Hello,

We are a small firm that builds security equipment to order for bus operators and shopping centres. Several of them have asked for a wheeled security patrol robot. We expect to build about 20 a year, each fitted out for one customer.

It will patrol bus interchanges and forecourts, partly in the rain: IP54, 0 to 45 °C. It must watch all round, and also look over a crowd in any compass direction from at least 2 m above the ground. Passers-by must be able to call for help and read messages. We already stock a 12 inch touch monitor for this, 216 x 282 mm, with VESA 100 holes.

The doors on site are 900 mm clear. Packed for our van it may be 1.9 m high, 1.3 m long and 230 kg. It has to turn round in a 1.5 m passage, reach 4.5 km/h, and manage 1 in 10 ramps and 30 mm thresholds. A patrol lasts 4 hours at 250 W on average. Our chargers are for 48 V. With the power dead, staff must be able to push it away.

The public will touch it. We need emergency stops to ISO 13850, at least 0.6 m above the floor, and nothing that comes down under power may press with more than 150 N, as for powered doors.

We aim at 45,000 euros a robot for parts and assembly, with at most 10,000 euros once for tooling. We have an assembly hall with lathes, mills, saws and welding. Regular suppliers do castings, mouldings, extrusions, sheet work, vacuum forming, printed parts, rubber, springs, circuit boards and coatings.

Regards

## Design

**Through a door, and round on the spot**

I size the running gear for the full 230 kg, a weight of 2,256 N. A 1 in 10 ramp takes about 225 N, and rolling at a coefficient of 0.04 another 90 N. A 30 mm threshold is harder. A 400 mm wheel meets its edge at 32°, so pushing a loaded front axle over takes 1,128 N x 0.62 = 700 N.

Two driven wheels with castors would turn easily, but small castors drop into drain gratings and stop at thresholds. Front wheels steered to 45° would need at least 2 x (530 + 409) mm = 1.9 m to turn round. I choose four fixed 16 x 6.50-8 wheels and steer by running the two sides at different speeds. The price is scrubbing. With an assumed coefficient of 0.65, a turn on the spot needs 0.65 x 2,256 x 0.265 / 0.664 = 585 N a side, or 117 N m at a 200 mm radius.

Four hub motors would need four drives and four brakes. To hold the cost I use one 1 kW gear motor a side. It gives 3.2 N m x 45 x 0.85 = 122 N m rated and 180 N m peak, and 67 rpm makes 5.0 km/h. Straight ahead the drive is limited to 90 N m a side. That is still 900 N of push, enough for the ramp or the threshold, though not for both at once. Each motor nearly spans the tub, so the two lie one behind the other, and each side gets a long chain of 72 links and a short one of 52.

On a 38.6 mm pitch radius, 180 N m pulls 4.7 kN. An 08B chain breaks at about 18 kN. The short chain's sprocket sits 46.5 mm inboard of the axle's inner bearing seat, so the 25 mm shaft there sees 217 N m, or 142 MPa in bending. With the torque added it is about 175 MPa. Plain S235 would leave too little, so the axles are 42CrMo4, turned and ground on the seats. Fatigue at their sharp shoulder, which needs a radius, is still to be worked out, as is the gear motor's shaft: the long chain, 52.4 mm out, bends it to 159 MPa. Each axle runs in two 6206 bearings in a turned aluminium housing, which slides 10 mm in slots to tighten its own chain.

The chassis is a folded tub of 4 mm S235, 452 mm wide, closed by a 3 mm deck. A tube frame would need separate sealed boxes for battery and drive; the tub is that box. The motor brackets are 8 mm channels bolted to both floor and deck, so the chains pull in the plane of both plates. The 17 kg battery lies low at the rear and slides out through an end door.

**Looking over a crowd, and coming down gently**

A fixed 2 m pole wouldn't go into the van, so the camera rises. A pneumatic mast needs a compressor and leaks down. I take a screw: Tr16 x 4 has a lead angle of about 5°, so it should hold without a brake. At 450 rpm it lifts 30 mm/s, and the 600 mm stroke takes 20 s.

The mast is a 45 x 90 x 3 mm aluminium tube in a 70 x 120 x 5 mm column. A round tube would need a key against turning; a rectangular one doesn't. Tube tolerances are too wide for a sliding fit, so acetal pad screws take up the play. Fully raised, shoe and guide pads are still 173 mm apart. With 0.15 mm play at one and 0.05 mm at the other, the camera sways about 1.2 mm each way. Two forked stays tie the column to the upper frame at roof height.

The rising parts weigh about 6.3 kg by estimate, 62 N. If the lift drive pushed down with 80 N, a hand under the collar would feel 142 N, too close to 150 N for an estimated weight. I limit it to 40 N, which makes 62 + 40 = 102 N, and the drive backs off when it is reached, as the screw won't free a trapped hand. If a stop cuts the lift first, the hand stays held; a crank to raise the mast isn't in the model yet.

The camera pans endlessly through a slip ring. Yoke and ball, 0.9 kg at about 40 mm radius, have 0.0014 kg m², so a 0.06 N m motor reaches 120°/s quickly. The ball is balanced and needs little of the tilt motor's 0.3 N m.

Six cameras in a hexagonal turret watch all round, one every 60°. The lidar stands ahead of the mast, which hides a sector of about 39° behind it. Putting it on top of the mast would clear the view, but would move it with the lift. As the near-field scanner looks only ahead, the robot mustn't reverse on patrol; it has to turn on the spot instead. Its tail then swings out to the side, where the scanner is blind too, so it must turn slowly, and only while turret and lidar find nobody there. Whether they notice a small child so close is to be tested. Neither acts on the safety relay, so near-field scanners have to be added at the tail.

**A weatherproof body, twenty at a time**

A moulded shell would look softer, but its moulds would use up the tooling money. I make the shell of flat facets in 2 mm 5052 sheet, laser-cut and folded. That asks for straight creases, free edges set back at the seams, and flanges that carry clinch nuts. Head, turret, cap, wings and hump have bosses, rebates and pockets that sheet can't give, so they are sintered PA12, sealed and painted. Brackets, doors and gaskets are laser-cut too. None of these needs a mould.

The monitor clamps onto a foam gasket by its VESA holes. A text sign and two loudspeakers carry messages. There is a call button above the screen and another on the rear hump.

Computers and converters hang on two racks beside the column. Two 60 mm fans draw air through a filter under the tail and push it out through a duct and a second filter. If they pass 40 m³/h together, 160 W warms the air by about 12 K.

The battery's cables run in the tub and close above the deck, clear of the chains. Data and supply rise beside the racks. A twin spiral cable inside the mast follows the stroke, held by a gland at each end.

All three stop buttons, both call buttons, the scanner's near field and the brake release act on one safety relay. It takes the torque off wheels and lift, drops the brakes and opens the contactor. A pull handle at the rear frees both brakes for pushing.

**Putting it together and getting back in**

Axles, motors and chains go into the open tub, then the deck closes it. Battery and motor drive enter through the end doors. The mast is built on the bench and bolted down, and the frame is lowered over it. Racks and rear panel follow, then shoulder, head, turret and camera from above. Front, nose, side panels and wheels come last. For chain work there is a door in each side of the tub, best reached with the neighbouring wheel off.

**What holds, and what I still owe**

- Doors, 900 mm: met, 818 mm over the tyres.
- Height and length: met, 1,700 mm and about 1,170 mm.
- Mass, 230 kg: my allowance is 180 kg, but a tally of pieces comes nearer 205 kg. Both are under; to be weighed.
- Turning in 1.5 m: met, 1.27 m over the tail's corners if it turns about its middle. With 9 N m for rolling, the 117 N m becomes 126, over the rated 122; how long the motors bear it is to be worked out, and tested on dry paving.
- Speed, 4.5 km/h: met, 5.0 km/h.
- Ramp: met, 315 N of 900 N. Threshold: enough push, and 130 mm of clearance; grip to be tested in the wet.
- View from 2 m: met, lens axis at 2.24 m, all compass directions. It tilts down only 20°, so its centre line meets the ground 6 m away; the turret must cover what is nearer.
- All-round view: six cameras; their overlap is to be tested.
- Monitor, calls and messages: met, with the 216 x 282 mm monitor, two call buttons and a text sign.
- 48 V and 4 hours: met at 250 W, as 1,440 Wh lasts 5.8 h. The 250 W itself is to be measured: equipment takes about 160 W, which leaves 90 W for lamps and driving. Rolling at full speed takes 90 N x 1.4 m/s = 126 W at the wheels, so the robot has to stand for part of each patrol.
- IP54 and 45 °C: to be tested. Several seams rely on sealant that must be renewed after service. The racks' units must be rated for 45 + 12 = 57 °C, and the closed tub's heat worked out.
- Stops: 662 mm up on unloaded tyres. That leaves 62 mm for the tyres to settle; at 612 mm it would be only 12 mm, and a soft tyre can sink more. The height is to be measured on the loaded robot. Two are on the back and one is beside the screen, as a person at the front would otherwise have only the call button and the scanner's near field to stop it.
- 150 N: 102 N by calculation, to be tested. The peak from the motor's run-on has to be added. That the mast still comes down freely with the drive limited to 40 N is to be tested too.
- Pushing with dead power: brakes release by hand; the effort through the gearboxes is to be tested. Swinging the tail round takes 0.65 x 1,128 N x 530 / 843 = 461 N, too much for one person; a dolly must be provided.
- Cost: not costed. Two motors instead of four, folded sheet and printed nylon serve it, and no piece needs a mould.

One more trade-off is mine. There are no springs, so the tyres do all the cushioning. Still open: if one axle ever takes a side's whole 180 N m, its sprocket key carries 14.4 kN on 17 x 3 mm, about 280 MPa, the tightest spot that I have found in the drive; the sprocket needs a longer hub and key.

design.py (build123d, millimetres) builds the pieces and their assembly, and ends with product, the parts list, where each made piece names the folder of its shop programs. Its other words: bodies: what moves as one, the first standing still; joins: how the copies of a body hold; joints: a tree, each at 0 in the pose drawn; stops: copies that meet at the end of a range; couples: gears, screws, belts and cables; rolls: how it runs on the floor; cables: drawn only; order: each copy with the way it comes from, and how far; show: about six seconds of the product at work; along: threaded on before the wire is fixed; yearly: how many are made in a year; spec: the ratings, loads, sizes and flows of such a product; drives: what moves each axis; tools: tool points with their payload. Part 1 of 6:

FILE: design.py
"""Wheeled security patrol robot: skid steering, lifting mast, pan-tilt camera. The screen faces -y; +x is the robot's left."""
import math
from functools import cache

from build123d import *


# Fasteners
SIDES = (1, -1)  # left, right
PITCH = {2.5: 0.45, 3: 0.5, 4: 0.7, 5: 0.8, 6: 1, 8: 1.25, 10: 1.5, 12: 1.75}
CLEAR = {2.2: 2.6, 2.5: 2.9, 3: 3.4, 4: 4.5, 4.2: 4.8, 5: 5.5, 6: 6.6, 8: 9, 10: 11, 12: 13.5}
PILOT = {2.2: 1.7, 4.2: 3.3}  # for thread-forming screws in nylon
KEY_AF = {2.5: 2, 3: 2.5, 4: 3, 5: 4, 6: 5, 8: 6, 10: 8, 12: 10}
CAP_HEAD = {2.5: 4.5, 3: 5.5, 4: 7, 5: 8.5, 6: 10, 8: 13, 10: 16, 12: 18}  # ISO 4762
BUTTON_HEAD = {3: 5.7, 4: 7.6, 5: 9.5, 6: 10.5, 8: 14, 10: 17.5}  # ISO 7380
PAN_HEAD = {2.2: (4, 1.6), 4.2: (8, 3.1)}  # ISO 7049
CLINCH = {4: (5.4, 7.9, 2), 5: (6.4, 8.7, 2), 6: (8.7, 11, 4)}  # hole, body, height
WASHER = {6: (6.4, 12, 1.6), 8: (8.4, 16, 1.6), 10: (10.5, 20, 2)}  # ISO 7089
FLANGE_BOLT_HEAD, FLANGE_BOLT_RIM = (13, 8.1), (18, 1.2, 2.3)  # DIN 6921 M8: across flats and height; its flange, and how thick at the edge and at the flats
RIVET_NUT_HOLE, RIVET_NUT_HEAD, GLAND_THREAD = 7, 1, 20  # M5 rivet nut, M20 x 1.5 gland
INSERT_HOLE, INSERT_L = 8, 12.7  # M6 heat-set insert
BOLT_NECK, BOLT_SLOT = 8.5, 8.8  # square neck of an M8 bolt to ISO 8678, and its slot
FOAM_T, FOAM_GAP, RUBBER_T, RUBBER_GAP = 3, 2, 2, 1.7  # gaskets: free and fitted
FILTER_T = 4
FLIP = Rot(180, 0, 0)
FLOOR_UP = (Align.CENTER, Align.CENTER, Align.MIN)
ROOF_DOWN = (Align.CENTER, Align.CENTER, Align.MAX)

# Shell: corners of its facets on the left side
SKIN, SKIN_BEND, SEAM = 2, 2, 1.2  # sheet, inner bend radius, set-back of an edge at a seam
BROW = (146, -256, 893)  # front panel, upper corner
CHIN = (188, -582, 370)  # front panel, lower corner
SEAM_FRONT, SEAM_REAR = (282, -87, BROW[2]), (287, 240, 955)  # side panel, upper corners
CREASE_FRONT_YZ, CREASE_REAR_YZ = (-323, 519), (418, 602)
HEM_FRONT_Y, HEM_SPLIT_Y, HEM_REAR_YZ = -520, -325, (433, 426)
TAIL_TIP, NAPE_YZ, TAIL_Z = (268, 578, 556), (370, 980), 469
ROOF_Z, ROOF_SLOPE = 953, 9.5  # the roof's front edge; it rises to the rear
ROOF_FRONT_X, ROOF_CORNER, ROOF_END_Y = 141, (202, 240), 334
LAP, TUCK = 24, 12  # flanges under the side panels, and those of the side panels under the shoulder
SIDE_SCREW_Z, SIDE_SCREW_IN = (870, 760, 650, 540), 14
SKIRT_SCREW_Z, SKIRT_SCREWS_YZ, SPLIT_SCREW_YZ = (565, 452), ((257, 570), (135, 431)), (-312, 495)
SPLIT_STRAP_W, SPLIT_STRAP_L, SPLIT_STRAP_END = 48, 114, 11
HEM_SEAL_W, HEM_SEAL_H, HEM_SEAL_WALL, HEM_SEAL_SQUEEZE, HEM_SEAL_Y = 10, 14, 1.5, 1.5, (-505, 429)
CORNER_SEAL_W, CORNER_SEAL_H = 20, 25
BROW_SCREW_X, BROW_SCREW_Z, BROW_MIDDLE_Z = 130, 884, 886
SCREEN_Z, SCREEN_W, SCREEN_H, SCREEN_RIM = 759, 216, 282, 11
SCREEN_GLASS, SCREEN_DEEP, VESA = (168, 238), 34, 100  # VESA 100 holes behind
FISHEYE_Z, FISHEYE_D, FISHEYE_THREAD = 586, 84, 50
CALL_Z, CALL_W, CALL_H, CALL_SCREW_X, CALL_THREAD, REAR_CALL_Z = 923, 160, 30, 60, 16, 1046
STOP_X, FRONT_STOP_X, STOP_Z, STOP_THREAD = 200, 138, 662, 22  # two stop buttons on the back and one beside the screen, above 600 as ISO 13850 asks, even when the tyres settle
INLET_X, INLET_Z, INLET_L, INLET_W, INLET_PITCH, INLET_LAP = 74, 512, 136, 8, 16, 10  # air slots under the tail
ROOF_HATCH_W, ROOF_HATCH_L, ROOF_HATCH_Y = 190, 280, 45
VENT_W, VENT_H, VENT_Z = 170, 30, 1015
ROOF_SLOT_X, ROOF_SLOT_Y, ROOF_SLOT_L, ROOF_SLOT_W = 179, 70, 290, 4
STRAP_T, ROOF_STRIP_LAP = 6, 5

# Chassis
TUB_X, TUB_FRONT, TUB_REAR, TUB_Z, TUB_T, TUB_BEND, TUB_FLANGE = 226, -440, 490, 135, 4, 5, 40
DECK_Z, DECK_T, DECK_BEND, DECK_FRONT, DECK_REAR = 360, 3, 3, -572, 548
DECK_TOP = DECK_Z + DECK_T
BAND_FRONT, BAND_Z = -508, (385, 476)  # the deck's upturned sides, and their height at both ends
DECK_SCREW_X, DECK_SCREW_Y = 200, (-400, 70, 450)
DECK_WAYS, DECK_WAY_D = ((-90, -200), (90, -200), (-90, 425), (90, 425), (-45, 462), (45, 462), (0, 420)), 40  # for cables
NOSE_WAY, SEALED_PITCH = (188, -468), 5  # the lamps' leads, side by side in a sealing grommet
CABLE_WAY, PLUG_WAY = 20, 16  # they pass an RJ45 or M12 plug
END_WAY, CHAIN_WAY, CHAIN_WAY_YZ = (320, 185), (140, 120), (55, 265)  # service openings in the tub
DOOR_RIM, DOOR_SCREW_OUT, DOOR_R = 18, 10, 10
SOCKET_X, SOCKET_Z, SOCKET_THREAD, RESET_X, RELEASE_DEEP = 75, 402, 22, 150, 50  # charge socket, isolator, reset button and brake release
TOW_Y, TOW_Z, TOW_RING = 465, 332, (30, 54)  # eye bolts M12 to DIN 580
NOSE_Y, NOSE_TOP, NOSE_W, NOSE_CORNER_Y = -590, 368, 170, -522
NOSE_KNEE, NOSE_FOOT, NOSE_FOOT_X, NOSE_END = (-558, 196), (-490, 148), 190, -385
NOSE_SCREW_X, NOSE_SCREW_Z, COWL_SCREW_Z = 150, 356, 380
NOSE_SIDE_Y, NOSE_SIDE_Z, NOSE_CORNER_X, NOSE_CORNER_Z = -405, (335, 175), 198, 335
NOSE_SLOT_X, NOSE_SLOT_Z, NOSE_SLOT_L, NOSE_SLOT_W = 128, 268, 105, 7
NOSE_PLUG_Y, NOSE_PLUG_Z, NOSE_PLUG_HOLE = -497, 328, 10
LAMP_X, LAMP_Z, LAMP_L, LAMP_W, LAMP_PITCH = 204, 260, 76, 26, 50
AMBER_Z, AMBER_L, AMBER_W, AMBER_PITCH = 181, 160, 26, 130
COWL_Z, COWL_W, COWL_ROOT = 487, 121, 172
GRILLE_HOLE, GRILLE_PITCH, GRILLE_Z, GRILLE_ROWS, GRILLE_RIM = 4.5, 7, 390, 14, 20
SPEAKER_X, SPEAKER_Z, SPEAKER_CUT, SPEAKER_PITCH = 62, 436, 73, 63
BULKHEAD_X, BULKHEAD_TOP, BULKHEAD_END, BULKHEAD_SCREW_X, BULKHEAD_SCREW_Y = 160, 484, -470, 140, -485
SPEAKER_WINDOW_X = 112
SCANNER_Y, SCANNER_D, SCANNER_H, SCANNER_PITCH = -547, 46, 34, 30
HOOD_TOP, HOOD_X, HOOD_END, HOOD_SCREW_X, HOOD_SCREW_Y = 531, (33, 55), -470, 44, -521

# Upper frame
POST, POST_WALL, POST_X, POST_Y = 25, 2.5, 140, (-115, 260)
SILL_W, SILL_T, SILL_X, SILL_SCREW_Y = 60, 8, 216, 18
CROWN_T, CROWN_X, CROWN_Y = 4, 168, (-138, 282)
CROWN_WAY_W, CROWN_WAY_L = 170, 190
FAN_DECK_Z, FAN_DECK_END, FAN_X, FAN_Y, FAN, FAN_T, FAN_PITCH, FAN_DECK_WAY_X = 976, 362, 45, 308, 60, 25, 50, 115
DUCT_X, DUCT_Y, DUCT_Z, DUCT_WALL, DUCT_SEAL, DUCT_SCREW_X = 93, (274, 340), (998, 1032), 2, 5, 84  # its foot, and its top at the front and at the vent
NAPE_SCREW_X, NAPE_SCREW_Y, TAIL_SCREW_X, TAIL_SCREW_Z = 120, 353, (-150, 0, 150), 446
RACK_T, RACK_Z, RACK_SCREW_Z = 4, (470, 890), (490, 680, 870)

# Wheels: 16 x 6.50-8 turf tyres on 4 x 100 rims. Places along an axle are distances from the robot's middle
TYRE_R, TYRE_W, TREAD_DEEP, TREAD_COUNT = 200, 154, 5, 40
RIM_R, RIM_SEAT, RIM_W, RIM_DISC_T = 113, 101, 132, 4
WHEELBASE, WHEEL_X, STUD_PCD = 530, 332, 100
HUB_X, HUB_FLANGE_X, HUB_FACE_X, HUB_END_X, HUB_SEAT_X = 304, 328, 340, 360, 350
HUB_D, HUB_BARREL, HUB_SPIGOT, HUB_RECESS = 126, 52, 60, 42

# Axles and their bearings
AXLE_BEARING, BEARING_X = (30, 62, 16), (223, 272)  # 6206
AXLE_END_D, AXLE_LAND_D, KEY_W, KEY_H, KEY_DEEP, KEY_L, SPROCKET_KEY_L = 25, 35, 8, 7, 4, 32, 25  # keys to DIN 6885
HOUSING_X, HOUSING_FLANGE_X, HOUSING_END_X = 220, 238, 300
HOUSING_D, HOUSING_BARREL, HOUSING_SPIGOT, HOUSING_LIP, HOUSING_PCD = 136, 78, 68, 54, 104
TAKE_UP = (-1, 10)  # each housing slides so far away from its motor: 2.9 % of the long chain, 4.5 % of the short one
CLIP_T, CLIP_GROOVE, SEAL_X, SEAL_W = 2, 65, 293, 7  # DIN 472 clip
END_WASHER_D, END_WASHER_T, END_THREAD_L = 38, 5, 24

# Chains (08B-1) and gear motors
CHAIN_PITCH, CHAIN_ROLLER, CHAIN_PLATE, CHAIN_INSIDE, CHAIN_W = 12.7, 8.51, 11.8, 7.75, 14.5
CHAIN_LINKS, CHAIN_X = (72, 52), 205  # long and short chain; the long one's plane
TEETH, TOOTH_W, SPROCKET_OD, SPROCKET_HUB, SPROCKET_L = 19, 7.2, 82, 58, 28
REDUCER_X, REDUCER_D, REDUCER_L, REDUCER_PILOT, REDUCER_PCD = 141, 115, 122, 70, 100
MOTOR_SQUARE, MOTOR_L, BRAKE_L, ENCODER_L = 90, 112, 36, 18
BRAKE_LEVER, BRAKE_STOP = 72, 4  # from the motor's axis to the release cable; thickness of the cable's abutment
BRACKET_T, BRACKET_BEND, BRACKET_W, BRACKET_FOOT = 8, 12, 170, 95
BRACKET_SCREW_X, BRACKET_SCREW_Y = (68, 108), 66
BRACKET_TOP, BRACKET_TOP_X, BRACKET_TOP_Y = 55, 112, (-66, -6)  # its flange under the deck; the screws keep clear of fuse block and sill
BRACKET_TOP_HOLE = 12  # in the deck, with play for the bends and for the bracket's setting

# Battery and its tray
BATTERY_W, BATTERY_L, BATTERY_H, BATTERY_END, BATTERY_Z = 262, 300, 170, 457, 156  # it lies 1 above the sill of the rear opening
BATTERY_EAR_X, BATTERY_EAR_T, BATTERY_SCREW_X, BATTERY_SCREW_Z = 158, 3, 149, (182, 228)
BATTERY_PLUG, BATTERY_PLUG_X, BATTERY_PLUG_Z = (44, 22, 40), 45, 260
HANDLE_L, HANDLE_OUT, HANDLE_D, HANDLE_Z = 130, 31, 8, 215
TRAY_T, TRAY_BEND, TRAY_PLAY, TRAY_Y, TRAY_LEG_X, TRAY_SIDE_Z, TRAY_WINDOW = 2, 2, 1, (153, 485), 110, (180, 242), (170, 230)
TRAY_NOTCH = 42  # for the driver of each rear axle's end screw

# Mast; places along y are from its axis
MAST_Y, MAST_W, MAST_D, MAST_WALL, MAST_R, MAST_STROKE = 30, 45, 90, 3, 6, 600
COLUMN_W, COLUMN_D, COLUMN_WALL, COLUMN_TOP = 70, 120, 5, 1290
FOOT_Z, FOOT_TOP, FOOT_PLUG_TOP, FOOT_W, FOOT_Y = 405, 413, 443, 110, (-70, 120)
FOOT_SCREW_X, FOOT_SCREW_Y, COLUMN_SCREW_Y, FOOT_SPACER_D = 45, (-58, 108), 38, 16
SLIDER_Z, SLIDER_H, PLUG_H, SLIDE_PLAY, TARGET_Z, TARGET_SINK = 490, 30, 35, 1.4, 511, 9.6  # the play covers the tubes' tolerance, and pad screws take it up
PLUG_PLAY = 0.4  # foot, guide, slider and plug are milled so much under the bores measured on each lot of tube
PAD_D, PAD_Y, SHOE_PAD_X, SHOE_PAD_L, SHOE_THREAD_L, SHOE_PAD_PLAY, GUIDE_PAD_L, GUIDE_PAD_PLAY, GUIDE_PAD_Z = 10, 30, 16, 8, 10, 0.15, 20, 0.05, 1278
GUIDE_H, GUIDE_FLANGE, GUIDE_SCREW_Z, STAY_T, STAY_SCREW_Y, STAY_SCREW_X = 40, 10, 1259, 4, 110, 40
LEAD_Y, LEAD_D, LEAD_PITCH, LEAD_TOP, LEAD_BEARING = -18, 16, 4, 1140, (10, 26, 8)  # Tr16 x 4, root 11.5, in two 6000
LEAD_CLIP_GROOVE = 9.6  # DIN 471
RETAINER_GAP = 0.2  # over the outer rings, which the mast's weight keeps on their shoulder
NUT_D, NUT_L, NUT_FLANGE, NUT_FLANGE_T, NUT_PCD = 28, 30, 48, 8, 39
CABLE_Y, RETAINER_PCD, RETAINER_T = 26, 40, 2
WIPER_GRIP, WIPER_LIP, WIPER_RIM = 0.3, 6, (14, 10.5)  # the grip is that of both sides together
BELT_SPAN, PULLEY_TEETH, BELT_PITCH, BELT_W, PULLEY_Z = 105, 30, 3, 9, 401  # HTD 3M
LIFT_MOTOR_D, LIFT_MOTOR_L, LIFT_MOTOR_PCD, LIFT_MOTOR_BOSS, LIFT_MOTOR_SUNK = 42, 120, 35, 22, 4

# Collar and pan-tilt camera
COLLAR_D, COLLAR_Z, COLLAR_TOP, COLLAR_LID, COLLAR_RIM, COLLAR_FLOOR, COLLAR_WALL = 183, 1459, 1512, 4, 3, 6, 14
PAN_BASE_D, PAN_BASE_TOP, PAN_NECK_D, PAN_NECK_TOP, PAN_SCREW_R = 118, 1547, 44, 1560, 48
PAN_BEARING, PAN_MOTOR_D, PAN_ROTOR_BORE, PAN_STACK_Z, PAN_STACK = (20, 32, 7), 40, 17, 1525, 8  # 6804
PAN_CLIP_Z, PAN_CLIP_GROOVE, PAN_CLIP_T = 1556, 33.7, 1.2  # DIN 472
SPINDLE_Z, SPINDLE_TOP, SPINDLE_FLANGE, SPINDLE_BORE, YOKE_SCREW_R = 1516, 1567, 48, 13, 19
RAIN_CAP_D, RAIN_CAP_Z, SPINDLE_SEAL_H, SPINDLE_LEAD_R, SPINDLE_LEAD_D = 30, (1585, 1588), 8, 3, 2
DOME_R, DOME_TOP, DOME_WALL, CHEEK_Z, YOKE_X = 57.5, 1700, 3, 1597, (33, 38)
CHEEK_SCREWS_YZ = ((28, -30), (24, 24))
BALL_R, BALL_W, BALL_SPLIT, BALL_FACE, LENS_PANE_D = 52, 64, -36, -47, 38
BLOCK_W, BLOCK_H, BLOCK_Y = 40, 44, (-34, 32)  # zoom camera
BLOCK_PLUG, BLOCK_PLUG_Y = (6, 12, 10), -25  # its socket, on its right side just behind the ball's face
TILT_BEARING, TILT_MOTOR_D, TILT_MOTOR_L, TILT_EAR, TILT_SHAFT = (12, 21, 5), 32, 12, 20.5, 6  # 6801
PRINT_PLAY, PAN_LEAD_HOLE, YOKE_DRAIN_Y = 0.3, 4.5, 44
PAN_POSE = 35

# Head: corners of its facets on the left side
HEAD_TOP, HEAD_WALL, HEAD_EDGE = 1188, 4, 3
HEAD_BROW_Y, HEAD_FACE_Y, HEAD_BROW_Z, HEAD_FACE_Z = -178, -158, 1100, 1076
HEAD_OUTLINE = ((122, HEAD_BROW_Y), (143, -128), (146, 15), (120, 198))
HEAD_FOOT_X, HEAD_FOOT_REAR = 167, (143, 256)
HEAD_SCREW_X, HEAD_SCREW_Y, HEAD_FLOOR = 112, (-75, 205), 5
SIGN_Z, SIGN_W, SIGN_H, SIGN_DEEP, SIGN_SCREW_X, SIGN_LAP = 1021, 256, 76, 26, 80, 5
BEZEL_TOP, BEZEL_BOTTOM, BEZEL_SCREWS_XZ = 1120, 966, ((116, 1111), (152, 977))
EYE_Z, EYE_D, EYE_SCREW_X, EYE_SCREW_Z, EYE_PLATE = 1156, 42, 42, 1133, (100, 58, 1)
HATCH_Z, HATCH_X = (1182, 1064), (82, 102)
HATCH_SCREWS_XZ = ((73, 1173), (90, 1074))
WING_Y, WING_X, WING_Z, WING_WALL = (-48, 80), (272, 282), (1030, 1060, 1101), 3
BLINKER_L, BLINKER_H, BLINKER_T = 124, 33, 8
WING_SCREW_IN, WING_SCREW_Z, WING_SCREW_LEAN, WING_DRAIN_X = 8, (1048, 1080), 30, (180, 262)  # the screws lean, so that a driver reaches them through the head's floor
SPOT_X, SPOT_Z, SPOT_L, SPOT_W = 230, 1083, 64, 20
AERIAL_X, AERIAL_Y, AERIAL_L, AERIAL_LEAN = 198, 18, 180, 12
HUMP_TOP, HUMP_FRONT, HUMP_LIP, HUMP_X, HUMP_BROW_Y, HUMP_WALL = 1064, 268, (402, 986), (92, 142), 378, 3
HUMP_MOUTH_XZ = ((122, 994), (94, 1030))
HUMP_SCREW_X, HUMP_SCREW_Y = 70, 312
GNSS_Y, GNSS_D, GNSS_H, GNSS_THREAD = 323, 104, 44, 12

# Turret, cap and lidar
TURRET_SIDE, TURRET_TOP, TURRET_WALL, TURRET_FLANGE = 125, 1288, 5, 5
TURRET_FLAT = TURRET_SIDE * math.cos(math.radians(30))
TURRET_SCREW_R, CAP_SCREW_R, CAP_WELL = 96, 115, 9
TURRET_MOUTH, TURRET_MOUTH_R, TURRET_LIP, CAP_SEAL = 90, 20, 6, (2, 8)  # opening in its top, to the flats; the gasket lies so far outside it
PANE_W, PANE_H, PANE_T, PANE_SCREW_X, PANE_SCREW_Z = 112, 88, 2, 50, 1271
TURRET_EYE_Z, TURRET_EYE_D, TURRET_EYE_PITCH, TURRET_EYE_T, TURRET_PAD = 1242, 43, 54, 4, 10
CAP_TOP, CAP_WALL, CAP_OUTLINE = 1332, 4, ((34, -137), (128, 36), (44, 192))
LIDAR_Y, LIDAR_D, LIDAR_H, LIDAR_SUNK = -78, 103, 72, 13
TURRET_WAY, TURRET_SEAL, HEAD_SEAL = (130, 146, 30), 5, 8  # opening round the column; widths of the gaskets
LIDAR_PEG_PITCH, LIDAR_FLOOR, LIDAR_DRAIN_Y = 88.9, 5, -50
LIDAR_LEAD_TURN, LIDAR_LEAD_Z, LIDAR_LEAD_D, LIDAR_GROMMET = 40, 5, 6, 18  # its lead leaves sideways, to the left and rear

# Boxed electronics: length, width, height, screw, and where each lies
EAR, EAR_T, PLUG_L, BASE_HOLE_IN, BASE_THREAD_L = 12, 2, 12, 25, 14
BOARD_L, BOARD_W, BOARD_T, BOARD_LIFT, BOARD_YZ, BOARD_HOLE_IN = 110, 80, 1.6, 8, (165, 690), 5
TUB_UNITS = {"Motor drive": (220, 150, 55, 6, (0, -295))}
DECK_UNITS = {"Contactor": (56, 56, 66, 4, (-110, 345)), "Main fuse": (70, 32, 30, 4, (0, 345)), "Safety relay": (80, 60, 45, 4, (115, 345)), "Inertial unit": (50, 40, 22, 4, (0, -200)),
              "Fuse block": (90, 45, 32, 4, (118, 100)), "Charge relay": (90, 45, 40, 4, (-118, 100))}
RIGHT_UNITS = {"Navigation computer": (230, 160, 66, 4, (72, 795)), "Video computer": (200, 140, 62, 4, (72, 590))}
LEFT_UNITS = {"Router": (120, 80, 34, 4, (-10, 835)), "Network switch": (160, 80, 40, 4, (160, 835)), "Amplifier": (100, 50, 28, 4, (-20, 730)), "Lift drive": (100, 50, 28, 4, (-20, 640)),
              "Converter 24 V": (120, 70, 40, 4, (-10, 540)), "Converter 12 V": (120, 70, 40, 4, (160, 540)), "Branch fuses": (140, 30, 30, 4, (160, 629)),
              "Lidar interface": (36, 50, 22, 4, (77, 700))}
COLLAR_UNITS = {"Camera drive": (56, 28, 14, 4, (0, MAST_Y + 48))}
UNITS = TUB_UNITS | DECK_UNITS | RIGHT_UNITS | LEFT_UNITS | COLLAR_UNITS
FINNED = ("Motor drive", "Navigation computer", "Video computer", "Amplifier", "Converter 24 V", "Converter 12 V")


def through(a, b, c, inside=(0, 0, 700)):
    """The plane through three points, facing away from the point inside."""
    a, b, c = Vector(a), Vector(b), Vector(c)
    normal = (b - a).cross(c - a).normalized()
    return Plane(a, z_dir=normal if normal.dot(a - Vector(inside)) > 0 else -normal)


def across(a, b, inside=(0, 0, 700)):
    """The plane through two points that runs straight across the robot."""
    return through(a, b, Vector(a) + Vector(100, 0, 0), inside)


def sided(plane, side):
    """A plane of the left side, or its mirror image."""
    o, n = plane.origin, plane.z_dir
    return Plane((side * o.X, o.Y, o.Z), z_dir=(side * n.X, n.Y, n.Z))


def at_x(x, way=1):
    return Plane((x, 0, 0), z_dir=(way, 0, 0))


def at_y(y, way=1):
    return Plane((0, y, 0), z_dir=(0, way, 0))


def at_z(z, way=1):
    return Plane((0, 0, z), z_dir=(0, 0, way))


def corner(a, b, c):
    """Where three planes meet."""
    turns = ((a, b, c), (b, c, a), (c, a, b))
    return sum((q.z_dir.cross(r.z_dir) * p.z_dir.dot(p.origin) for p, q, r in turns), Vector()) / a.z_dir.dot(b.z_dir.cross(c.z_dir))


def point_on(plane, x=None, y=None, z=None):
    """The point of a plane that has the two coordinates given."""
    return corner(plane, *(at(v) for at, v in ((at_x, x), (at_y, y), (at_z, z)) if v is not None))


def spot(plane, point=None, **given):
    """A place on a plane: z points out of it, and x is level."""
    level = Vector(0, 0, 1).cross(plane.z_dir)
    return Plane(point or point_on(plane, **given), level if level.length > 1e-6 else (1, 0, 0), plane.z_dir).location


def grid(place, xs, ys=(0,), z=0):
    return [place * Pos(x, y, z) for x in xs for y in ys]


def ring(place, radius, count, start=0, z=0):
    return [place * Rot(0, 0, start + 360 * k / count) * Pos(radius, 0, z) for k in range(count)]


def lifted(spots, *heights):
    return [s * Pos(0, 0, z) for s in spots for z in heights]


def behind(spots, thickness):
    """The same spots on the far side of a wall."""
    return [s * Pos(0, 0, -thickness) * FLIP for s in spots]


def both(size):
    return -size, size


def drill(spots, diameter, depth, above=0):
    """Holes from each spot down its -z."""
    with Locations(*(s * Pos(0, 0, above) for s in spots)):
        Cylinder(diameter / 2, depth + above, align=ROOF_DOWN, mode=Mode.SUBTRACT)


def post(spots, diameter, height):
    """Round bosses from each spot down its -z."""
    with Locations(*spots):
        Cylinder(diameter / 2, height, align=ROOF_DOWN)


def rounded(place, length, width, radius=0):
    """A rectangle at a place, to extrude."""
    with BuildSketch(Plane(place)) as outline:
        RectangleRounded(length, width, radius) if radius else Rectangle(length, width)
    return outline.sketch


def slot(place, length, width):
    with BuildSketch(Plane(place)) as outline:
        SlotOverall(length, width)
    return outline.sketch


def polygon(plane, points, radius=0):
    with BuildSketch(plane) as outline:
        with BuildLine():
            Polyline(*points, close=True)
        make_face()
        if radius:
            fillet(outline.vertices(), radius)
    return outline.sketch


def half_section(points):
    """A (radius, z) outline, to revolve about z."""
    return polygon(Plane.XZ, points)


def faceted(planes):
    """The solid that lies behind all the planes."""
    with BuildPart() as block:
        with Locations((0, 0, 800)):
            Box(1600, 1600, 1600)
        for plane in planes:
            split(bisect_by=plane, keep=Keep.BOTTOM)
    return block.part


def about(place, part):
    """The piece with its origin at a place on its main wall."""
    with BuildPart() as piece:
        add(Plane(place).to_local_coords(part))
    return piece.part


def facet(plane, *bounds):
    """A wall of a folded sheet: its outer plane, and its corners between the planes that bound it in turn."""
    points = [corner(plane, a, b) for a, b in zip(bounds, bounds[1:] + bounds[:1])]
    turn = sum((p.cross(q) for p, q in zip(points, points[1:] + points[:1])), Vector())
    return plane.z_dir, points if turn.dot(plane.z_dir) > 0 else points[::-1]


def fold(walls, bends, thickness, radius, gap=0, relief=0, perforate=None):
    """Folded sheet: the walls, and a round bend between each listed pair. Other edges that meet are left as seams; free edges stand back by gap, and the bends' ends by relief."""
    def shared(i, j):
        normal, points = walls[j]
        own = walls[i][1]
        for k, (p, q) in enumerate(zip(own, own[1:] + own[:1])):
            way = (q - p).normalized()
            ends = [(v - p).dot(way) for v in points if (v - p).cross(way).length < 1e-4]
            if len(ends) > 1 and min(max(ends), (q - p).length) - max(min(ends), 0) > 1 and normal.cross(walls[i][0]).length > 1e-4:
                return k, way.dot(walls[i][0].cross(normal)) > 0, math.acos(normal.dot(walls[i][0]))

    outlines = []
    for i, (normal, points) in enumerate(walls):
        back = [gap] * len(points)
        for j in range(len(walls)):
            if j != i and (edge := shared(i, j)):
                k, convex, angle = edge
                bent = (i, j) in bends or (j, i) in bends
                back[k] = (radius * bent + thickness * convex) * math.tan(angle / 2) + (0 if bent else 0.3)
        rims = [Plane(p, z_dir=normal.cross(q - p)).offset(b) for p, q, b in zip(points, points[1:] + points[:1], back)]
        outlines.append([corner(Plane(points[0], z_dir=normal), a, b) for a, b in zip(rims[-1:] + rims[:-1], rims)])
    solids = [Solid.extrude(Face(Wire.make_polygon(outline), (perforate or {}).get(i, [])), walls[i][0] * -thickness) for i, outline in enumerate(outlines)]
    for i, j in bends:
        (k, convex, angle), m, normal = shared(i, j), shared(j, i)[0], walls[i][0]
        p, q = (outlines[i] * 2)[k:k + 2]
        way = (q - p).normalized()
        ends = [(v - p).dot(way) for v in (outlines[j] * 2)[m:m + 2]]
        a, b = p + way * (max(min(ends), 0) + relief), p + way * (min(max(ends), (q - p).length) - relief)
        edge = Face(Wire.make_polygon([a, b, b - normal * thickness, a - normal * thickness]))
        solids.append(Solid.revolve(edge, math.degrees(angle), Axis(a - normal * (radius + thickness), way) if convex else Axis(a + normal * radius, -way)))
    return solids[0].fuse(*solids[1:], tol=1e-5).clean()


# Facets of the shell
FRONT = across(BROW, CHIN)
CHEEK = through(BROW, CHIN, SEAM_FRONT)
CREASE_FRONT, HEM_FRONT = point_on(CHEEK, None, *CREASE_FRONT_YZ), point_on(CHEEK, y=HEM_FRONT_Y, z=CHIN[2])
FLANK = through(SEAM_FRONT, SEAM_REAR, CREASE_FRONT)
CREASE_REAR = point_on(FLANK, None, *CREASE_REAR_YZ)
SKIRT = through(CREASE_FRONT, CREASE_REAR, HEM_FRONT)
HEM_REAR = point_on(SKIRT, None, *HEM_REAR_YZ)
HEM = across(HEM_FRONT, HEM_REAR)
SKIRT_SPLIT = across(CREASE_FRONT, corner(SKIRT, HEM, at_y(HEM_SPLIT_Y)))
QUARTER = through(SEAM_REAR, CREASE_REAR, TAIL_TIP)
NAPE = point_on(QUARTER, None, *NAPE_YZ)
BACK = across(NAPE, TAIL_TIP)
SKIRT_END = across(CREASE_REAR, HEM_REAR)
HAUNCH = through(CREASE_REAR - SKIRT.z_dir * SKIN, TAIL_TIP, HEM_REAR - SKIRT.z_dir * SKIN)
TAIL_FOOT = point_on(HAUNCH, y=DECK_REAR + SKIN, z=TAIL_Z)
TAIL = across(TAIL_TIP, TAIL_FOOT)
ROOF = Plane(point_on(FRONT, x=0, z=ROOF_Z), z_dir=Vector(0, 0, 1).rotate(Axis.X, ROOF_SLOPE))
TEMPLE = through(BROW, SEAM_FRONT, corner(ROOF, FRONT, at_x(ROOF_FRONT_X)))
EAVE = through(SEAM_FRONT, SEAM_REAR, point_on(ROOF, *ROOF_CORNER))
HIP = through(SEAM_REAR, NAPE, point_on(ROOF, *ROOF_CORNER))
GABLE = across(NAPE, point_on(ROOF, x=0, y=ROOF_END_Y))

# Facets of the nose and its cowl
NOSE = across((0, NOSE_Y, NOSE_TOP), (0, *NOSE_KNEE))
NOSE_SIDE = at_x(TUB_X + SKIN)
NOSE_CORNER = through((NOSE_W, NOSE_Y, NOSE_TOP), (NOSE_W - 6, *NOSE_KNEE), (TUB_X + SKIN, NOSE_CORNER_Y, NOSE_TOP))
NOSE_UNDER = across((0, *NOSE_KNEE), (0, *NOSE_FOOT))
NOSE_TUCK = through(corner(NOSE, NOSE_CORNER, NOSE_UNDER), corner(NOSE_CORNER, NOSE_SIDE, at_z(NOSE_KNEE[1])), (NOSE_FOOT_X, *NOSE_FOOT))
GRILLE = at_y(NOSE_Y, -1)
COWL_SIDE = through((COWL_W, NOSE_Y, COWL_Z), (NOSE_W, NOSE_Y, CHIN[2]), point_on(FRONT, x=COWL_ROOT, z=COWL_Z))


def on_skirt(side, y, z):
    return spot(sided(SKIRT, side), y=y, z=z)


FLANK_SCREWS = [spot(sided(FLANK, s), corner(sided(FLANK, s), sided(CHEEK, s).offset(-SIDE_SCREW_IN), at_z(z))) for s in SIDES for z in SIDE_SCREW_Z]
SKIRT_SCREWS = [on_skirt(s, y, z) for s in SIDES for y, z in (*((corner(SKIRT, SKIRT_END.offset(-SIDE_SCREW_IN - 2), at_z(z)).Y, z) for z in SKIRT_SCREW_Z), *SKIRT_SCREWS_YZ)]
SPLIT_SCREWS = [on_skirt(s, *SPLIT_SCREW_YZ) for s in SIDES]
SIDE_SCREWS = FLANK_SCREWS + SKIRT_SCREWS + SPLIT_SCREWS
SPLIT_STRAPS_AT = lifted(SPLIT_SCREWS, -2 * SKIN)
HEM_SEAL_ENDS = [corner(at_x(TUB_X + HEM_SEAL_H - HEM_SEAL_W / 2), SKIRT.offset(HEM_SEAL_SQUEEZE - SKIN - HEM_SEAL_W / 2), at_y(y)) for y in HEM_SEAL_Y]  # the middle of its bulb
HEM_SEAL_RUN, HEM_SEAL_MIDDLE = HEM_SEAL_ENDS[1] - HEM_SEAL_ENDS[0], (HEM_SEAL_ENDS[0] + HEM_SEAL_ENDS[1]) / 2
HEM_SEALS_AT = [Plane((s * TUB_X, HEM_SEAL_MIDDLE.Y, HEM_SEAL_MIDDLE.Z), HEM_SEAL_RUN, (s, 0, 0)).location for s in SIDES]
ROOF_SLOTS = [spot(ROOF, x=x, y=ROOF_SLOT_Y) * Rot(0, 0, 90) for x in both(ROOF_SLOT_X)]
BROW_SCREWS = [spot(FRONT, x=x, z=BROW_SCREW_Z) for x in both(BROW_SCREW_X)]
BROW_MIDDLE_SCREW = spot(FRONT, x=0, z=BROW_MIDDLE_Z)
CHIN_SCREWS = [spot(FRONT, x=x, z=SPEAKER_Z) for x in both(BULKHEAD_SCREW_X)]
SCREEN_AT, FISHEYE_AT, CALL_AT = (spot(FRONT, x=0, z=z) for z in (SCREEN_Z, FISHEYE_Z, CALL_Z))
CALL_SCREWS = grid(CALL_AT, both(CALL_SCREW_X), z=1)
MONITOR_AT = SCREEN_AT * Pos(0, 0, FOAM_GAP)
VESA_SCREWS = grid(MONITOR_AT * FLIP, both(VESA / 2), both(VESA / 2), SCREEN_DEEP + SKIN)
CHARGE_AT, ISOLATOR_AT = (spot(at_y(DECK_REAR), x=x, z=SOCKET_Z) for x in both(SOCKET_X))
RELEASE_AT, RESET_AT = (spot(at_y(DECK_REAR), x=x, z=SOCKET_Z) for x in (0, RESET_X))
STOPS_AT = [spot(BACK, x=x, z=STOP_Z) for x in both(STOP_X)] + [spot(FRONT, x=FRONT_STOP_X, z=STOP_Z)]
BACK_AT, INLET_AT, VENT_AT = spot(BACK, x=0, z=SCREEN_Z), spot(TAIL, x=0, z=INLET_Z), spot(GABLE, x=0, z=VENT_Z)
TOW_EYES = [spot(at_x(s * TUB_X, s), y=TOW_Y, z=TOW_Z) for s in SIDES]
BATTERY_SCREWS = [spot(at_y(BATTERY_END), x=x, z=z) for x in both(BATTERY_SCREW_X) for z in BATTERY_SCREW_Z]
NAPE_SCREWS = grid(Pos(0, NAPE_SCREW_Y, FAN_DECK_Z - CROWN_T) * FLIP, both(NAPE_SCREW_X))
TAIL_SCREWS = [spot(at_y(DECK_REAR + SKIN), x=x, z=TAIL_SCREW_Z) for x in TAIL_SCREW_X]
DECK_SCREWS = grid(Pos(0, 0, DECK_TOP), both(DECK_SCREW_X), DECK_SCREW_Y)
SILL_SCREWS = grid(Pos(0, 0, DECK_TOP + SILL_T), both(DECK_SCREW_X), [y + dy for y in POST_Y for dy in both(SILL_SCREW_Y)])
BULKHEAD_SCREWS = grid(Pos(0, BULKHEAD_SCREW_Y, DECK_TOP + DECK_T), (-BULKHEAD_SCREW_X, 0, BULKHEAD_SCREW_X))
BULKHEAD_WAY = spot(FRONT, x=0, z=BULKHEAD_TOP - 18)
SPEAKERS_AT = [spot(FRONT.offset(-SKIN), x=x, z=SPEAKER_Z) for x in both(SPEAKER_X)]
SPEAKER_SCREWS = [s for at in SPEAKERS_AT for s in grid(at, both(SPEAKER_PITCH / 2), both(SPEAKER_PITCH / 2), 1)]
NOSE_SIDE_SCREWS = [spot(sided(NOSE_SIDE, s), y=NOSE_SIDE_Y, z=z) for s in SIDES for z in NOSE_SIDE_Z]
NOSE_CORNER_SCREWS = [spot(sided(NOSE_CORNER, s), x=s * NOSE_CORNER_X, z=NOSE_CORNER_Z) for s in SIDES]
NOSE_LINK_SCREWS = [spot(NOSE, x=x, z=NOSE_SCREW_Z - 4) for x in both(NOSE_SCREW_X)]
NOSE_PLUGS = [spot(sided(NOSE_SIDE, s), y=NOSE_PLUG_Y, z=NOSE_PLUG_Z) for s in SIDES]
COWL_SCREWS = [spot(GRILLE, x=x, z=COWL_SCREW_Z) for x in both(NOSE_SCREW_X)]
LAMPS_AT = [spot(sided(NOSE_CORNER, s), x=s * LAMP_X, z=LAMP_Z) * Rot(0, 0, 90) for s in SIDES]
AMBER_AT = spot(NOSE_UNDER, x=0, z=AMBER_Z)
LAMP_SCREWS = [s * FLIP for at, pitch in (*((a, LAMP_PITCH) for a in LAMPS_AT), (AMBER_AT, AMBER_PITCH)) for s in grid(at, both(pitch / 2), z=-SKIN)]
SCANNER_AT = Pos(0, SCANNER_Y, COWL_Z)
SCANNER_SCREWS = [s * FLIP for s in grid(SCANNER_AT, both(SCANNER_PITCH / 2), z=-SKIN)]
HOOD_SCREWS = [s * FLIP for s in grid(Pos(0, HOOD_SCREW_Y, COWL_Z - SKIN), both(HOOD_SCREW_X))]
FAN_DECK_WAY = Pos(FAN_DECK_WAY_X, FAN_Y, FAN_DECK_Z)
FANS_AT = grid(Pos(0, FAN_Y, FAN_DECK_Z - CROWN_T) * FLIP, both(FAN_X))
FAN_SCREWS = [at * Pos(k * FAN_PITCH / 2, k * FAN_PITCH / 2, FAN_T) for at in FANS_AT for k in (1, -1)]
DUCT_SCREWS = grid(Pos(0, FAN_Y, FAN_DECK_Z - CROWN_T) * FLIP, both(DUCT_SCREW_X))
DUCT_MOUTH = VENT_AT * Pos(0, 0, -SKIN - FOAM_GAP)
POST_HOLES = [spot(at_x(s * POST / 2, s), y=0, z=z - DECK_TOP - SILL_T) for s in SIDES for z in RACK_SCREW_Z]
RACK_X = POST_X + POST / 2 + RIVET_NUT_HEAD + RACK_T
RACK_SCREWS = [spot(at_x(s * RACK_X, s), y=y, z=z) for s in SIDES for y in POST_Y for z in RACK_SCREW_Z]
END_DOORS_AT = [spot(at_y(y, way), x=0, z=(TUB_Z + DECK_Z) / 2) for y, way in ((TUB_FRONT, -1), (TUB_REAR, 1))]
CHAIN_DOORS_AT = [spot(at_x(s * TUB_X, s), y=s * CHAIN_WAY_YZ[0], z=CHAIN_WAY_YZ[1]) for s in SIDES]


def door_holes(way, columns, sides=False):
    """Round a service opening, on the door's outer face."""
    x, y, face = way[0] / 2 + DOOR_SCREW_OUT, way[1] / 2 + DOOR_SCREW_OUT, Pos(0, 0, RUBBER_GAP + SKIN)
    return grid(face, [x * (2 * k / (columns - 1) - 1) for k in range(columns)], both(y)) + grid(face, both(x) if sides else ())


DOOR_HOLES = {END_WAY: door_holes(END_WAY, 4, sides=True), CHAIN_WAY: door_holes(CHAIN_WAY, 3)}
END_DOOR_SCREWS = [at * hole for at in END_DOORS_AT for hole in DOOR_HOLES[END_WAY]]
CHAIN_DOOR_SCREWS = [at * hole for at in CHAIN_DOORS_AT for hole in DOOR_HOLES[CHAIN_WAY]]

# The drive of the left side; the right side is the same, turned half round
SPROCKET_R = CHAIN_PITCH / 2 / math.sin(math.pi / TEETH)
CHAIN_SPAN = [(links - TEETH) / 2 * CHAIN_PITCH for links in CHAIN_LINKS]
MOTOR_Y = (CHAIN_SPAN[0] ** 2 - CHAIN_SPAN[1] ** 2) / (2 * WHEELBASE)
MOTOR_Z = TYRE_R + math.sqrt(CHAIN_SPAN[1] ** 2 - (WHEELBASE / 2 - MOTOR_Y) ** 2)
CHAIN_ANGLE = [math.degrees(math.atan2(TYRE_R - MOTOR_Z, y - MOTOR_Y)) for y in both(WHEELBASE / 2)]
HALF_TURNS = [Rot(0, 0, 0), Rot(0, 0, 180)]
MOTORS_AT = [turn * spot(at_x(0), y=MOTOR_Y, z=MOTOR_Z) for turn in HALF_TURNS]
HOUSINGS_AT = [turn * spot(at_x(0), y=y, z=TYRE_R) for turn in HALF_TURNS for y in both(WHEELBASE / 2)]  # left front, left rear, right rear, right front
AXLES_AT = [at * Rot(0, 0, 180 / TEETH) for at in HOUSINGS_AT]
SPROCKET_OUT = CHAIN_X + TOOTH_W / 2
SPROCKET_IN = SPROCKET_OUT - SPROCKET_L - TOOTH_W
AXLE_KEYS_X = ((SPROCKET_IN + SPROCKET_OUT) / 2, (HUB_X + HUB_SEAT_X) / 2)
AXLE_SPROCKETS = [at * (Pos(0, 0, CHAIN_X - SPROCKET_L) if k % 2 else Pos(0, 0, CHAIN_X) * FLIP) for k, at in enumerate(AXLES_AT)]
MOTOR_SPROCKETS = [at * Pos(0, 0, x) * FLIP for at in MOTORS_AT for x in (CHAIN_X, CHAIN_X - SPROCKET_L)]
AXLE_SPACERS = [at * Pos(0, 0, x) for k, at in enumerate(AXLES_AT) for x in (SPROCKET_OUT + TOOTH_W, SPROCKET_OUT, SPROCKET_OUT - TOOTH_W if k % 2 else SPROCKET_IN)]
SPROCKET_KEYS = [at * Pos(AXLE_END_D / 2 - KEY_DEEP, 0, AXLE_KEYS_X[0] + SIDES[k % 2] * (KEY_L - SPROCKET_KEY_L) / 2) for k, at in enumerate(AXLES_AT)]  # at that end of the keyway where the sprocket sits
END_WASHERS = [at * Pos(0, 0, SPROCKET_IN) * FLIP for at in AXLES_AT] + [at * Pos(0, 0, HUB_SEAT_X) for at in AXLES_AT] + [at * Pos(0, 0, SPROCKET_OUT) for at in MOTORS_AT]
HOUSING_BOLTS = grid(Pos(), both(HOUSING_PCD / 2 / math.sqrt(2)), both(HOUSING_PCD / 2 / math.sqrt(2)), TUB_X)
HOUSING_SCREWS = [at * s * Pos(0, 0, -TUB_T) * FLIP for at in HOUSINGS_AT for s in HOUSING_BOLTS]
HOUSING_WASHERS = behind(HOUSING_SCREWS, HOUSING_FLANGE_X - TUB_X + TUB_T)
HOUSING_NUTS = lifted(HOUSING_WASHERS, WASHER[8][2])
WHEEL_STUDS = [s for at in AXLES_AT for s in ring(at, STUD_PCD / 2, 4, 45)]
REDUCER_WASHERS = [s for at in MOTORS_AT for s in ring(at, REDUCER_PCD / 2, 4, 45, REDUCER_X + BRACKET_T)]
REDUCER_SCREWS = lifted(REDUCER_WASHERS, WASHER[10][2])
BRACKET_SCREWS = [turn * s * FLIP for turn in HALF_TURNS for s in grid(Pos(0, MOTOR_Y, TUB_Z), BRACKET_SCREW_X, both(BRACKET_SCREW_Y))]
BRACKET_TOP_SCREWS = [turn * s for turn in HALF_TURNS for s in grid(Pos(0, MOTOR_Y, DECK_TOP), (BRACKET_TOP_X,), BRACKET_TOP_Y)]

# Turned outlines: (radius, place along the axle)
LAND_X = BEARING_X[1] + AXLE_BEARING[2]
SEAT_R, BORE_R = AXLE_BEARING[0] / 2, AXLE_BEARING[1] / 2 - 0.01  # k6 on the axle, M7 in the housing
AXLE_INNER = [(AXLE_END_D / 2 - 1.01, SPROCKET_IN + 0.5), (AXLE_END_D / 2 - 0.01, SPROCKET_IN + 1.5), (AXLE_END_D / 2 - 0.01, BEARING_X[0] + 0.5), (SEAT_R - 0.5, BEARING_X[0] + 0.5),
              (SEAT_R + 0.004, BEARING_X[0] + 1), (SEAT_R + 0.004, LAND_X), (AXLE_LAND_D / 2 - 0.8, LAND_X), (AXLE_LAND_D / 2, LAND_X + 2), (AXLE_LAND_D / 2, HUB_X)]
AXLE_OUTER = [(SEAT_R - 1.01, HUB_SEAT_X - 1), (SEAT_R - 0.01, HUB_SEAT_X - 2), (SEAT_R - 0.01, HUB_X), (AXLE_LAND_D / 2, HUB_X)]
HUB_OUTSIDE = [(HUB_SPIGOT / 2 - 1.6, HUB_END_X), (HUB_SPIGOT / 2 - 0.1, HUB_END_X - 1.5), (HUB_SPIGOT / 2 - 0.1, HUB_FACE_X), (HUB_D / 2 - 1, HUB_FACE_X), (HUB_D / 2, HUB_FACE_X - 1), (HUB_D / 2, HUB_FLANGE_X)]
HUB_BACK = [(HUB_BARREL / 2 - 1, HUB_X), (HUB_BARREL / 2, HUB_X + 1), (HUB_BARREL / 2, HUB_FLANGE_X - 2), (HUB_BARREL / 2 + 2, HUB_FLANGE_X), (HUB_D / 2, HUB_FLANGE_X)]
HUB_BORE = [(HUB_RECESS / 2 + 0.5, HUB_END_X), (HUB_RECESS / 2, HUB_END_X - 0.5), (HUB_RECESS / 2, HUB_SEAT_X), (SEAT_R, HUB_SEAT_X), (SEAT_R, HUB_X + 0.8)]
HUB_LEAD = [(SEAT_R + 0.8, HUB_X), (SEAT_R, HUB_X + 0.8)]
HOUSING_BACK = [(HOUSING_SPIGOT / 2 - 1, HOUSING_X), (HOUSING_SPIGOT / 2, HOUSING_X + 1), (HOUSING_SPIGOT / 2, TUB_X), (HOUSING_D / 2, TUB_X), (HOUSING_D / 2, HOUSING_FLANGE_X - 1)]
HOUSING_OUTSIDE = [(HOUSING_BARREL / 2 - 1, HOUSING_END_X), (HOUSING_BARREL / 2, HOUSING_END_X - 1), (HOUSING_BARREL / 2, HOUSING_FLANGE_X + 2), (HOUSING_BARREL / 2 + 2, HOUSING_FLANGE_X),
                   (HOUSING_D / 2 - 1, HOUSING_FLANGE_X), (HOUSING_D / 2, HOUSING_FLANGE_X - 1)]
HOUSING_BORE = [(BORE_R + 0.6, HOUSING_END_X), (BORE_R, HOUSING_END_X - 1.5), (BORE_R, BEARING_X[0]), (HOUSING_LIP / 2, BEARING_X[0]), (HOUSING_LIP / 2, HOUSING_X)]
BEARING_GAP = BEARING_X[1] - BEARING_X[0] - AXLE_BEARING[2]
INNER_SLEEVE, OUTER_SLEEVE, SPROCKET_SPACER = (30.2, 38, BEARING_GAP), (54, 61.8, BEARING_GAP - 0.2), (25.2, 38, TOOTH_W)  # bore, outside, length

# Mast
MAST_AT = Pos(0, MAST_Y)
MAST_Z, MAST_TOP = SLIDER_Z + SLIDER_H, COLLAR_Z + COLLAR_RIM
COLUMN_BORE, MAST_BORE = (COLUMN_W - 2 * COLUMN_WALL, COLUMN_D - 2 * COLUMN_WALL), (MAST_W - 2 * MAST_WALL, MAST_D - 2 * MAST_WALL)
LEAD_AT, LIFT_MOTOR_AT = MAST_AT * Pos(0, LEAD_Y), MAST_AT * Pos(0, LEAD_Y + BELT_SPAN, FOOT_Z + LIFT_MOTOR_SUNK) * FLIP
LEAD_SHOULDER = FOOT_PLUG_TOP - RETAINER_GAP
LEAD_SEAT, LEAD_BORE = LEAD_SHOULDER - 2 * LEAD_BEARING[2], LEAD_BEARING[1]  # H7: the outer rings slide in, and the retainer holds them
PULLEYS_AT = [LEAD_AT * Pos(0, y, PULLEY_Z) * FLIP for y in (0, BELT_SPAN)]
FOOT_SCREWS = grid(MAST_AT * Pos(0, 0, FOOT_TOP), both(FOOT_SCREW_X), FOOT_SCREW_Y)
RETAINER_SCREWS = grid(LEAD_AT, both(RETAINER_PCD / 2), z=FOOT_PLUG_TOP + RETAINER_T)
LIFT_MOTOR_SCREWS = ring(LIFT_MOTOR_AT, LIFT_MOTOR_PCD / 2, 4, 45, LIFT_MOTOR_SUNK)
COLUMN_SCREWS = [spot(at_x(s * COLUMN_W / 2, s), y=MAST_Y + y, z=(FOOT_TOP + FOOT_PLUG_TOP) / 2 - 4) for s in SIDES for y in both(COLUMN_SCREW_Y)]
STOP_SCREWS = [spot(at_x(s * COLUMN_W / 2, s), y=MAST_Y + LEAD_Y, z=z) for z in (SLIDER_Z - 2.5, MAST_Z + MAST_STROKE + 2.5) for s in SIDES]
GUIDE_SCREWS = [spot(at_y(MAST_Y + s * COLUMN_D / 2, s), x=0, z=GUIDE_SCREW_Z) for s in SIDES]
PAD_NUTS = [spot(at_x(s * COLUMN_W / 2, s), y=MAST_Y + y, z=GUIDE_PAD_Z) for s in SIDES for y in both(PAD_Y)] + [spot(at_y(MAST_Y + s * COLUMN_D / 2, s), x=0, z=GUIDE_PAD_Z) for s in SIDES]
GUIDE_WALLS = 4 * [(COLUMN_W - MAST_W) / 2] + 2 * [(COLUMN_D - MAST_D) / 2]  # from each nut to the mast
GUIDE_PADS = [s * Pos(0, 0, GUIDE_PAD_L + GUIDE_PAD_PLAY - wall) for s, wall in zip(PAD_NUTS, GUIDE_WALLS)]
SHOE_HOLES = [spot(face(middle + s * (bore - SLIDE_PLAY) / 2, s), z=SLIDER_Z + SLIDER_H / 2, **place) for s in SIDES for k in SIDES
              for face, middle, bore, place in ((at_x, 0, COLUMN_BORE[0], {"y": MAST_Y + k * PAD_Y}), (at_y, MAST_Y, COLUMN_BORE[1], {"x": k * SHOE_PAD_X}))]
SHOE_PADS = lifted(SHOE_HOLES, SLIDE_PLAY / 2 - SHOE_PAD_PLAY)
SLIDER_SCREWS = [spot(at_x(s * MAST_W / 2, s), y=MAST_Y + 8, z=MAST_Z + z) for s in SIDES for z in (10, 25)]
PLUG_SCREWS = [spot(at_y(MAST_Y + MAST_D / 2), x=0, z=MAST_TOP - z) for z in (10, 25)]
NUT_SCREWS = grid(LEAD_AT * Pos(0, 0, SLIDER_Z - NUT_FLANGE_T) * FLIP, (0,), both(NUT_PCD / 2))
LIMITS_AT = [spot(at_y(MAST_Y - COLUMN_D / 2, -1), x=0, z=TARGET_Z + z) for z in (0, MAST_STROKE)]
TARGET_AT = LIMITS_AT[0] * Pos(0, 0, -COLUMN_WALL - SLIDE_PLAY / 2)

COLUMN_WAY = spot(at_x(COLUMN_W / 2), y=MAST_Y + CABLE_Y, z=FOOT_PLUG_TOP + 16)
GLANDS_AT = [COLUMN_WAY, MAST_AT * Pos(0, 0, MAST_TOP - PLUG_H) * FLIP]
STAY_AT = spot(ROOF.offset(STAY_T / 2 - SKIN), x=0, y=MAST_Y)
STAY_SCREWS = grid(STAY_AT, both(STAY_SCREW_X), both(STAY_SCREW_Y), STAY_T / 2)
WIPER_AT = MAST_AT * Pos(0, 0, CAP_TOP)

# Collar and camera
COLLAR_SCREWS = grid(MAST_AT * Pos(0, 0, MAST_TOP + COLLAR_FLOOR), both(11), (-30, 14))
LID_SCREWS = ring(MAST_AT, (COLLAR_D - COLLAR_WALL) / 2, 4, 45, COLLAR_TOP)
PAN_SCREWS = [s * FLIP for s in ring(MAST_AT, PAN_SCREW_R, 4, 45, COLLAR_TOP - COLLAR_LID)]
SLIP_SCREWS = [s * FLIP for s in ring(MAST_AT, 11, 3, 30, COLLAR_TOP - COLLAR_LID - 2)]
PAN_LEADS_AT = ring(MAST_AT, 17, 2, 90, COLLAR_TOP)
PAN_AT = MAST_AT * Rot(0, 0, PAN_POSE)
TILT_Z = DOME_TOP - DOME_R
TILT_AT = PAN_AT * Pos(0, 0, TILT_Z)
PAN_SEAT = PAN_CLIP_Z - 2 * PAN_BEARING[2]
# These lie about the tilt axis
YOKE_SCREWS = ring(Pos(), YOKE_SCREW_R, 4, 45, SPINDLE_TOP + 5 - TILT_Z)
TILT_MOTOR_AT, TILT_PIN_AT = spot(at_x(YOKE_X[1]), y=0, z=0), spot(at_x(-YOKE_X[1] - 2, -1), y=0, z=0)
TILT_SHAFT_AT, TILT_GRUB_AT = TILT_MOTOR_AT * Rot(0, 0, 180), spot(at_y(1 - TILT_SHAFT / 2 - 9.5, -1), x=26.5, z=0)  # the shaft's flat and the screw on it face the lens
TILT_MOTOR_SCREWS = grid(TILT_MOTOR_AT, (0,), both(TILT_EAR), 1.5)
CHEEK_SCREWS = [spot(at_x(s * (YOKE_X[1] + 2), s), y=y, z=z) for s in SIDES for half, z in CHEEK_SCREWS_YZ for y in both(half)]
SPINDLE_LEADS = ring(Pos(), SPINDLE_LEAD_R, 3, 60)  # the tilt motor's, the camera's, the tilt encoder's
BLOCK_SCREWS = [spot(at_y(BLOCK_Y[1] + 4), x=0, z=z) for z in both(12)]
FACE_SCREWS = [spot(at_y(BALL_SPLIT - 2, -1), x=0, z=z) for z in both(29)]
LENS_PANE_AT = spot(at_y(BALL_FACE + PANE_T, -1), x=0, z=0)

# Turned outlines: (radius, height)
COLLAR_OUTSIDE = [(COLLAR_D / 2 - 1, COLLAR_Z), (COLLAR_D / 2, COLLAR_Z + 1), (COLLAR_D / 2, COLLAR_TOP - COLLAR_LID)]
COLLAR_RECESS, COLLAR_ROOM = COLLAR_D / 2 - 6, COLLAR_D / 2 - COLLAR_WALL
PAN_BASE_OUTSIDE = [(PAN_NECK_D / 2 - 0.5, PAN_NECK_TOP), (PAN_NECK_D / 2, PAN_NECK_TOP - 0.5), (PAN_NECK_D / 2, PAN_BASE_TOP), (PAN_BASE_D / 2 - 1, PAN_BASE_TOP), (PAN_BASE_D / 2, PAN_BASE_TOP - 1), (PAN_BASE_D / 2, COLLAR_TOP)]
PAN_BEARING_BORE = [(PAN_BEARING[1] / 2 + 0.5, PAN_NECK_TOP), (PAN_BEARING[1] / 2, PAN_NECK_TOP - 0.5), (PAN_BEARING[1] / 2, PAN_SEAT), (14.6, PAN_SEAT), (14.6, PAN_STACK_Z + PAN_STACK + 6)]  # H7, under a circlip
PAN_MOTOR_BORE = [(PAN_MOTOR_D / 2 + 0.52, COLLAR_TOP), (PAN_MOTOR_D / 2 + 0.02, COLLAR_TOP + 0.5), (PAN_MOTOR_D / 2 + 0.02, PAN_STACK_Z + PAN_STACK), (18.9, PAN_STACK_Z + PAN_STACK),
                  (18.9, PAN_STACK_Z + PAN_STACK + 6), (14.6, PAN_STACK_Z + PAN_STACK + 6)]
SPINDLE_OUTSIDE = [(PAN_ROTOR_BORE / 2 - 0.52, SPINDLE_Z), (PAN_ROTOR_BORE / 2 - 0.02, SPINDLE_Z + 0.5), (PAN_ROTOR_BORE / 2 - 0.02, PAN_STACK_Z + PAN_STACK), (9.3, PAN_STACK_Z + PAN_STACK), (9.3, PAN_SEAT - 4),
                   (PAN_BEARING[0] / 2 + 0.003, PAN_SEAT - 3), (PAN_BEARING[0] / 2 + 0.003, PAN_CLIP_Z), (11, PAN_CLIP_Z), (11, PAN_NECK_TOP + 1),
                   (SPINDLE_FLANGE / 2, PAN_NECK_TOP + 1), (SPINDLE_FLANGE / 2, SPINDLE_TOP)]
TILT_PIN_OUTSIDE, TILT_PIN_BORE = [(TILT_BEARING[0] / 2 - 0.5, -17), (TILT_BEARING[0] / 2 + 0.005, -16.5), (TILT_BEARING[0] / 2 + 0.005, 0), (7.3, 0), (7.3, 1.5)], 8

# Facets of the head
HEAD_CORNERS = [Vector(x, y, HEAD_TOP) for x, y in HEAD_OUTLINE]
HEAD_INSIDE = (0, 0, 1100)
HEAD_FOOT = point_on(ROOF, x=HEAD_FOOT_X - 4, y=HEAD_FACE_Y)
HEAD_BEVEL = through(HEAD_CORNERS[0], HEAD_CORNERS[1], HEAD_FOOT, HEAD_INSIDE)
HEAD_SIDE = through(HEAD_CORNERS[1], HEAD_CORNERS[2], point_on(ROOF, x=HEAD_FOOT_X, y=HEAD_OUTLINE[2][1]), HEAD_INSIDE)
HEAD_QUARTER = through(HEAD_CORNERS[2], HEAD_CORNERS[3], point_on(ROOF, x=HEAD_FOOT_X, y=HEAD_OUTLINE[2][1] + 75), HEAD_INSIDE)
HEAD_BACK = across(HEAD_CORNERS[3], point_on(ROOF, *HEAD_FOOT_REAR), HEAD_INSIDE)
HEAD_BROW, HEAD_FACE = at_y(HEAD_BROW_Y, -1), at_y(HEAD_FACE_Y, -1)
HEAD_EAVE = across((0, HEAD_BROW_Y, HEAD_BROW_Z), (0, HEAD_FACE_Y, HEAD_FACE_Z), HEAD_INSIDE)
HEAD_SCREWS = [spot(ROOF.offset(-SKIN - CROWN_T), x=x, y=y) * FLIP for x in both(HEAD_SCREW_X) for y in HEAD_SCREW_Y]
HUMP_SCREWS = [spot(ROOF.offset(-SKIN), x=x, y=HUMP_SCREW_Y) * FLIP for x in both(HUMP_SCREW_X)]
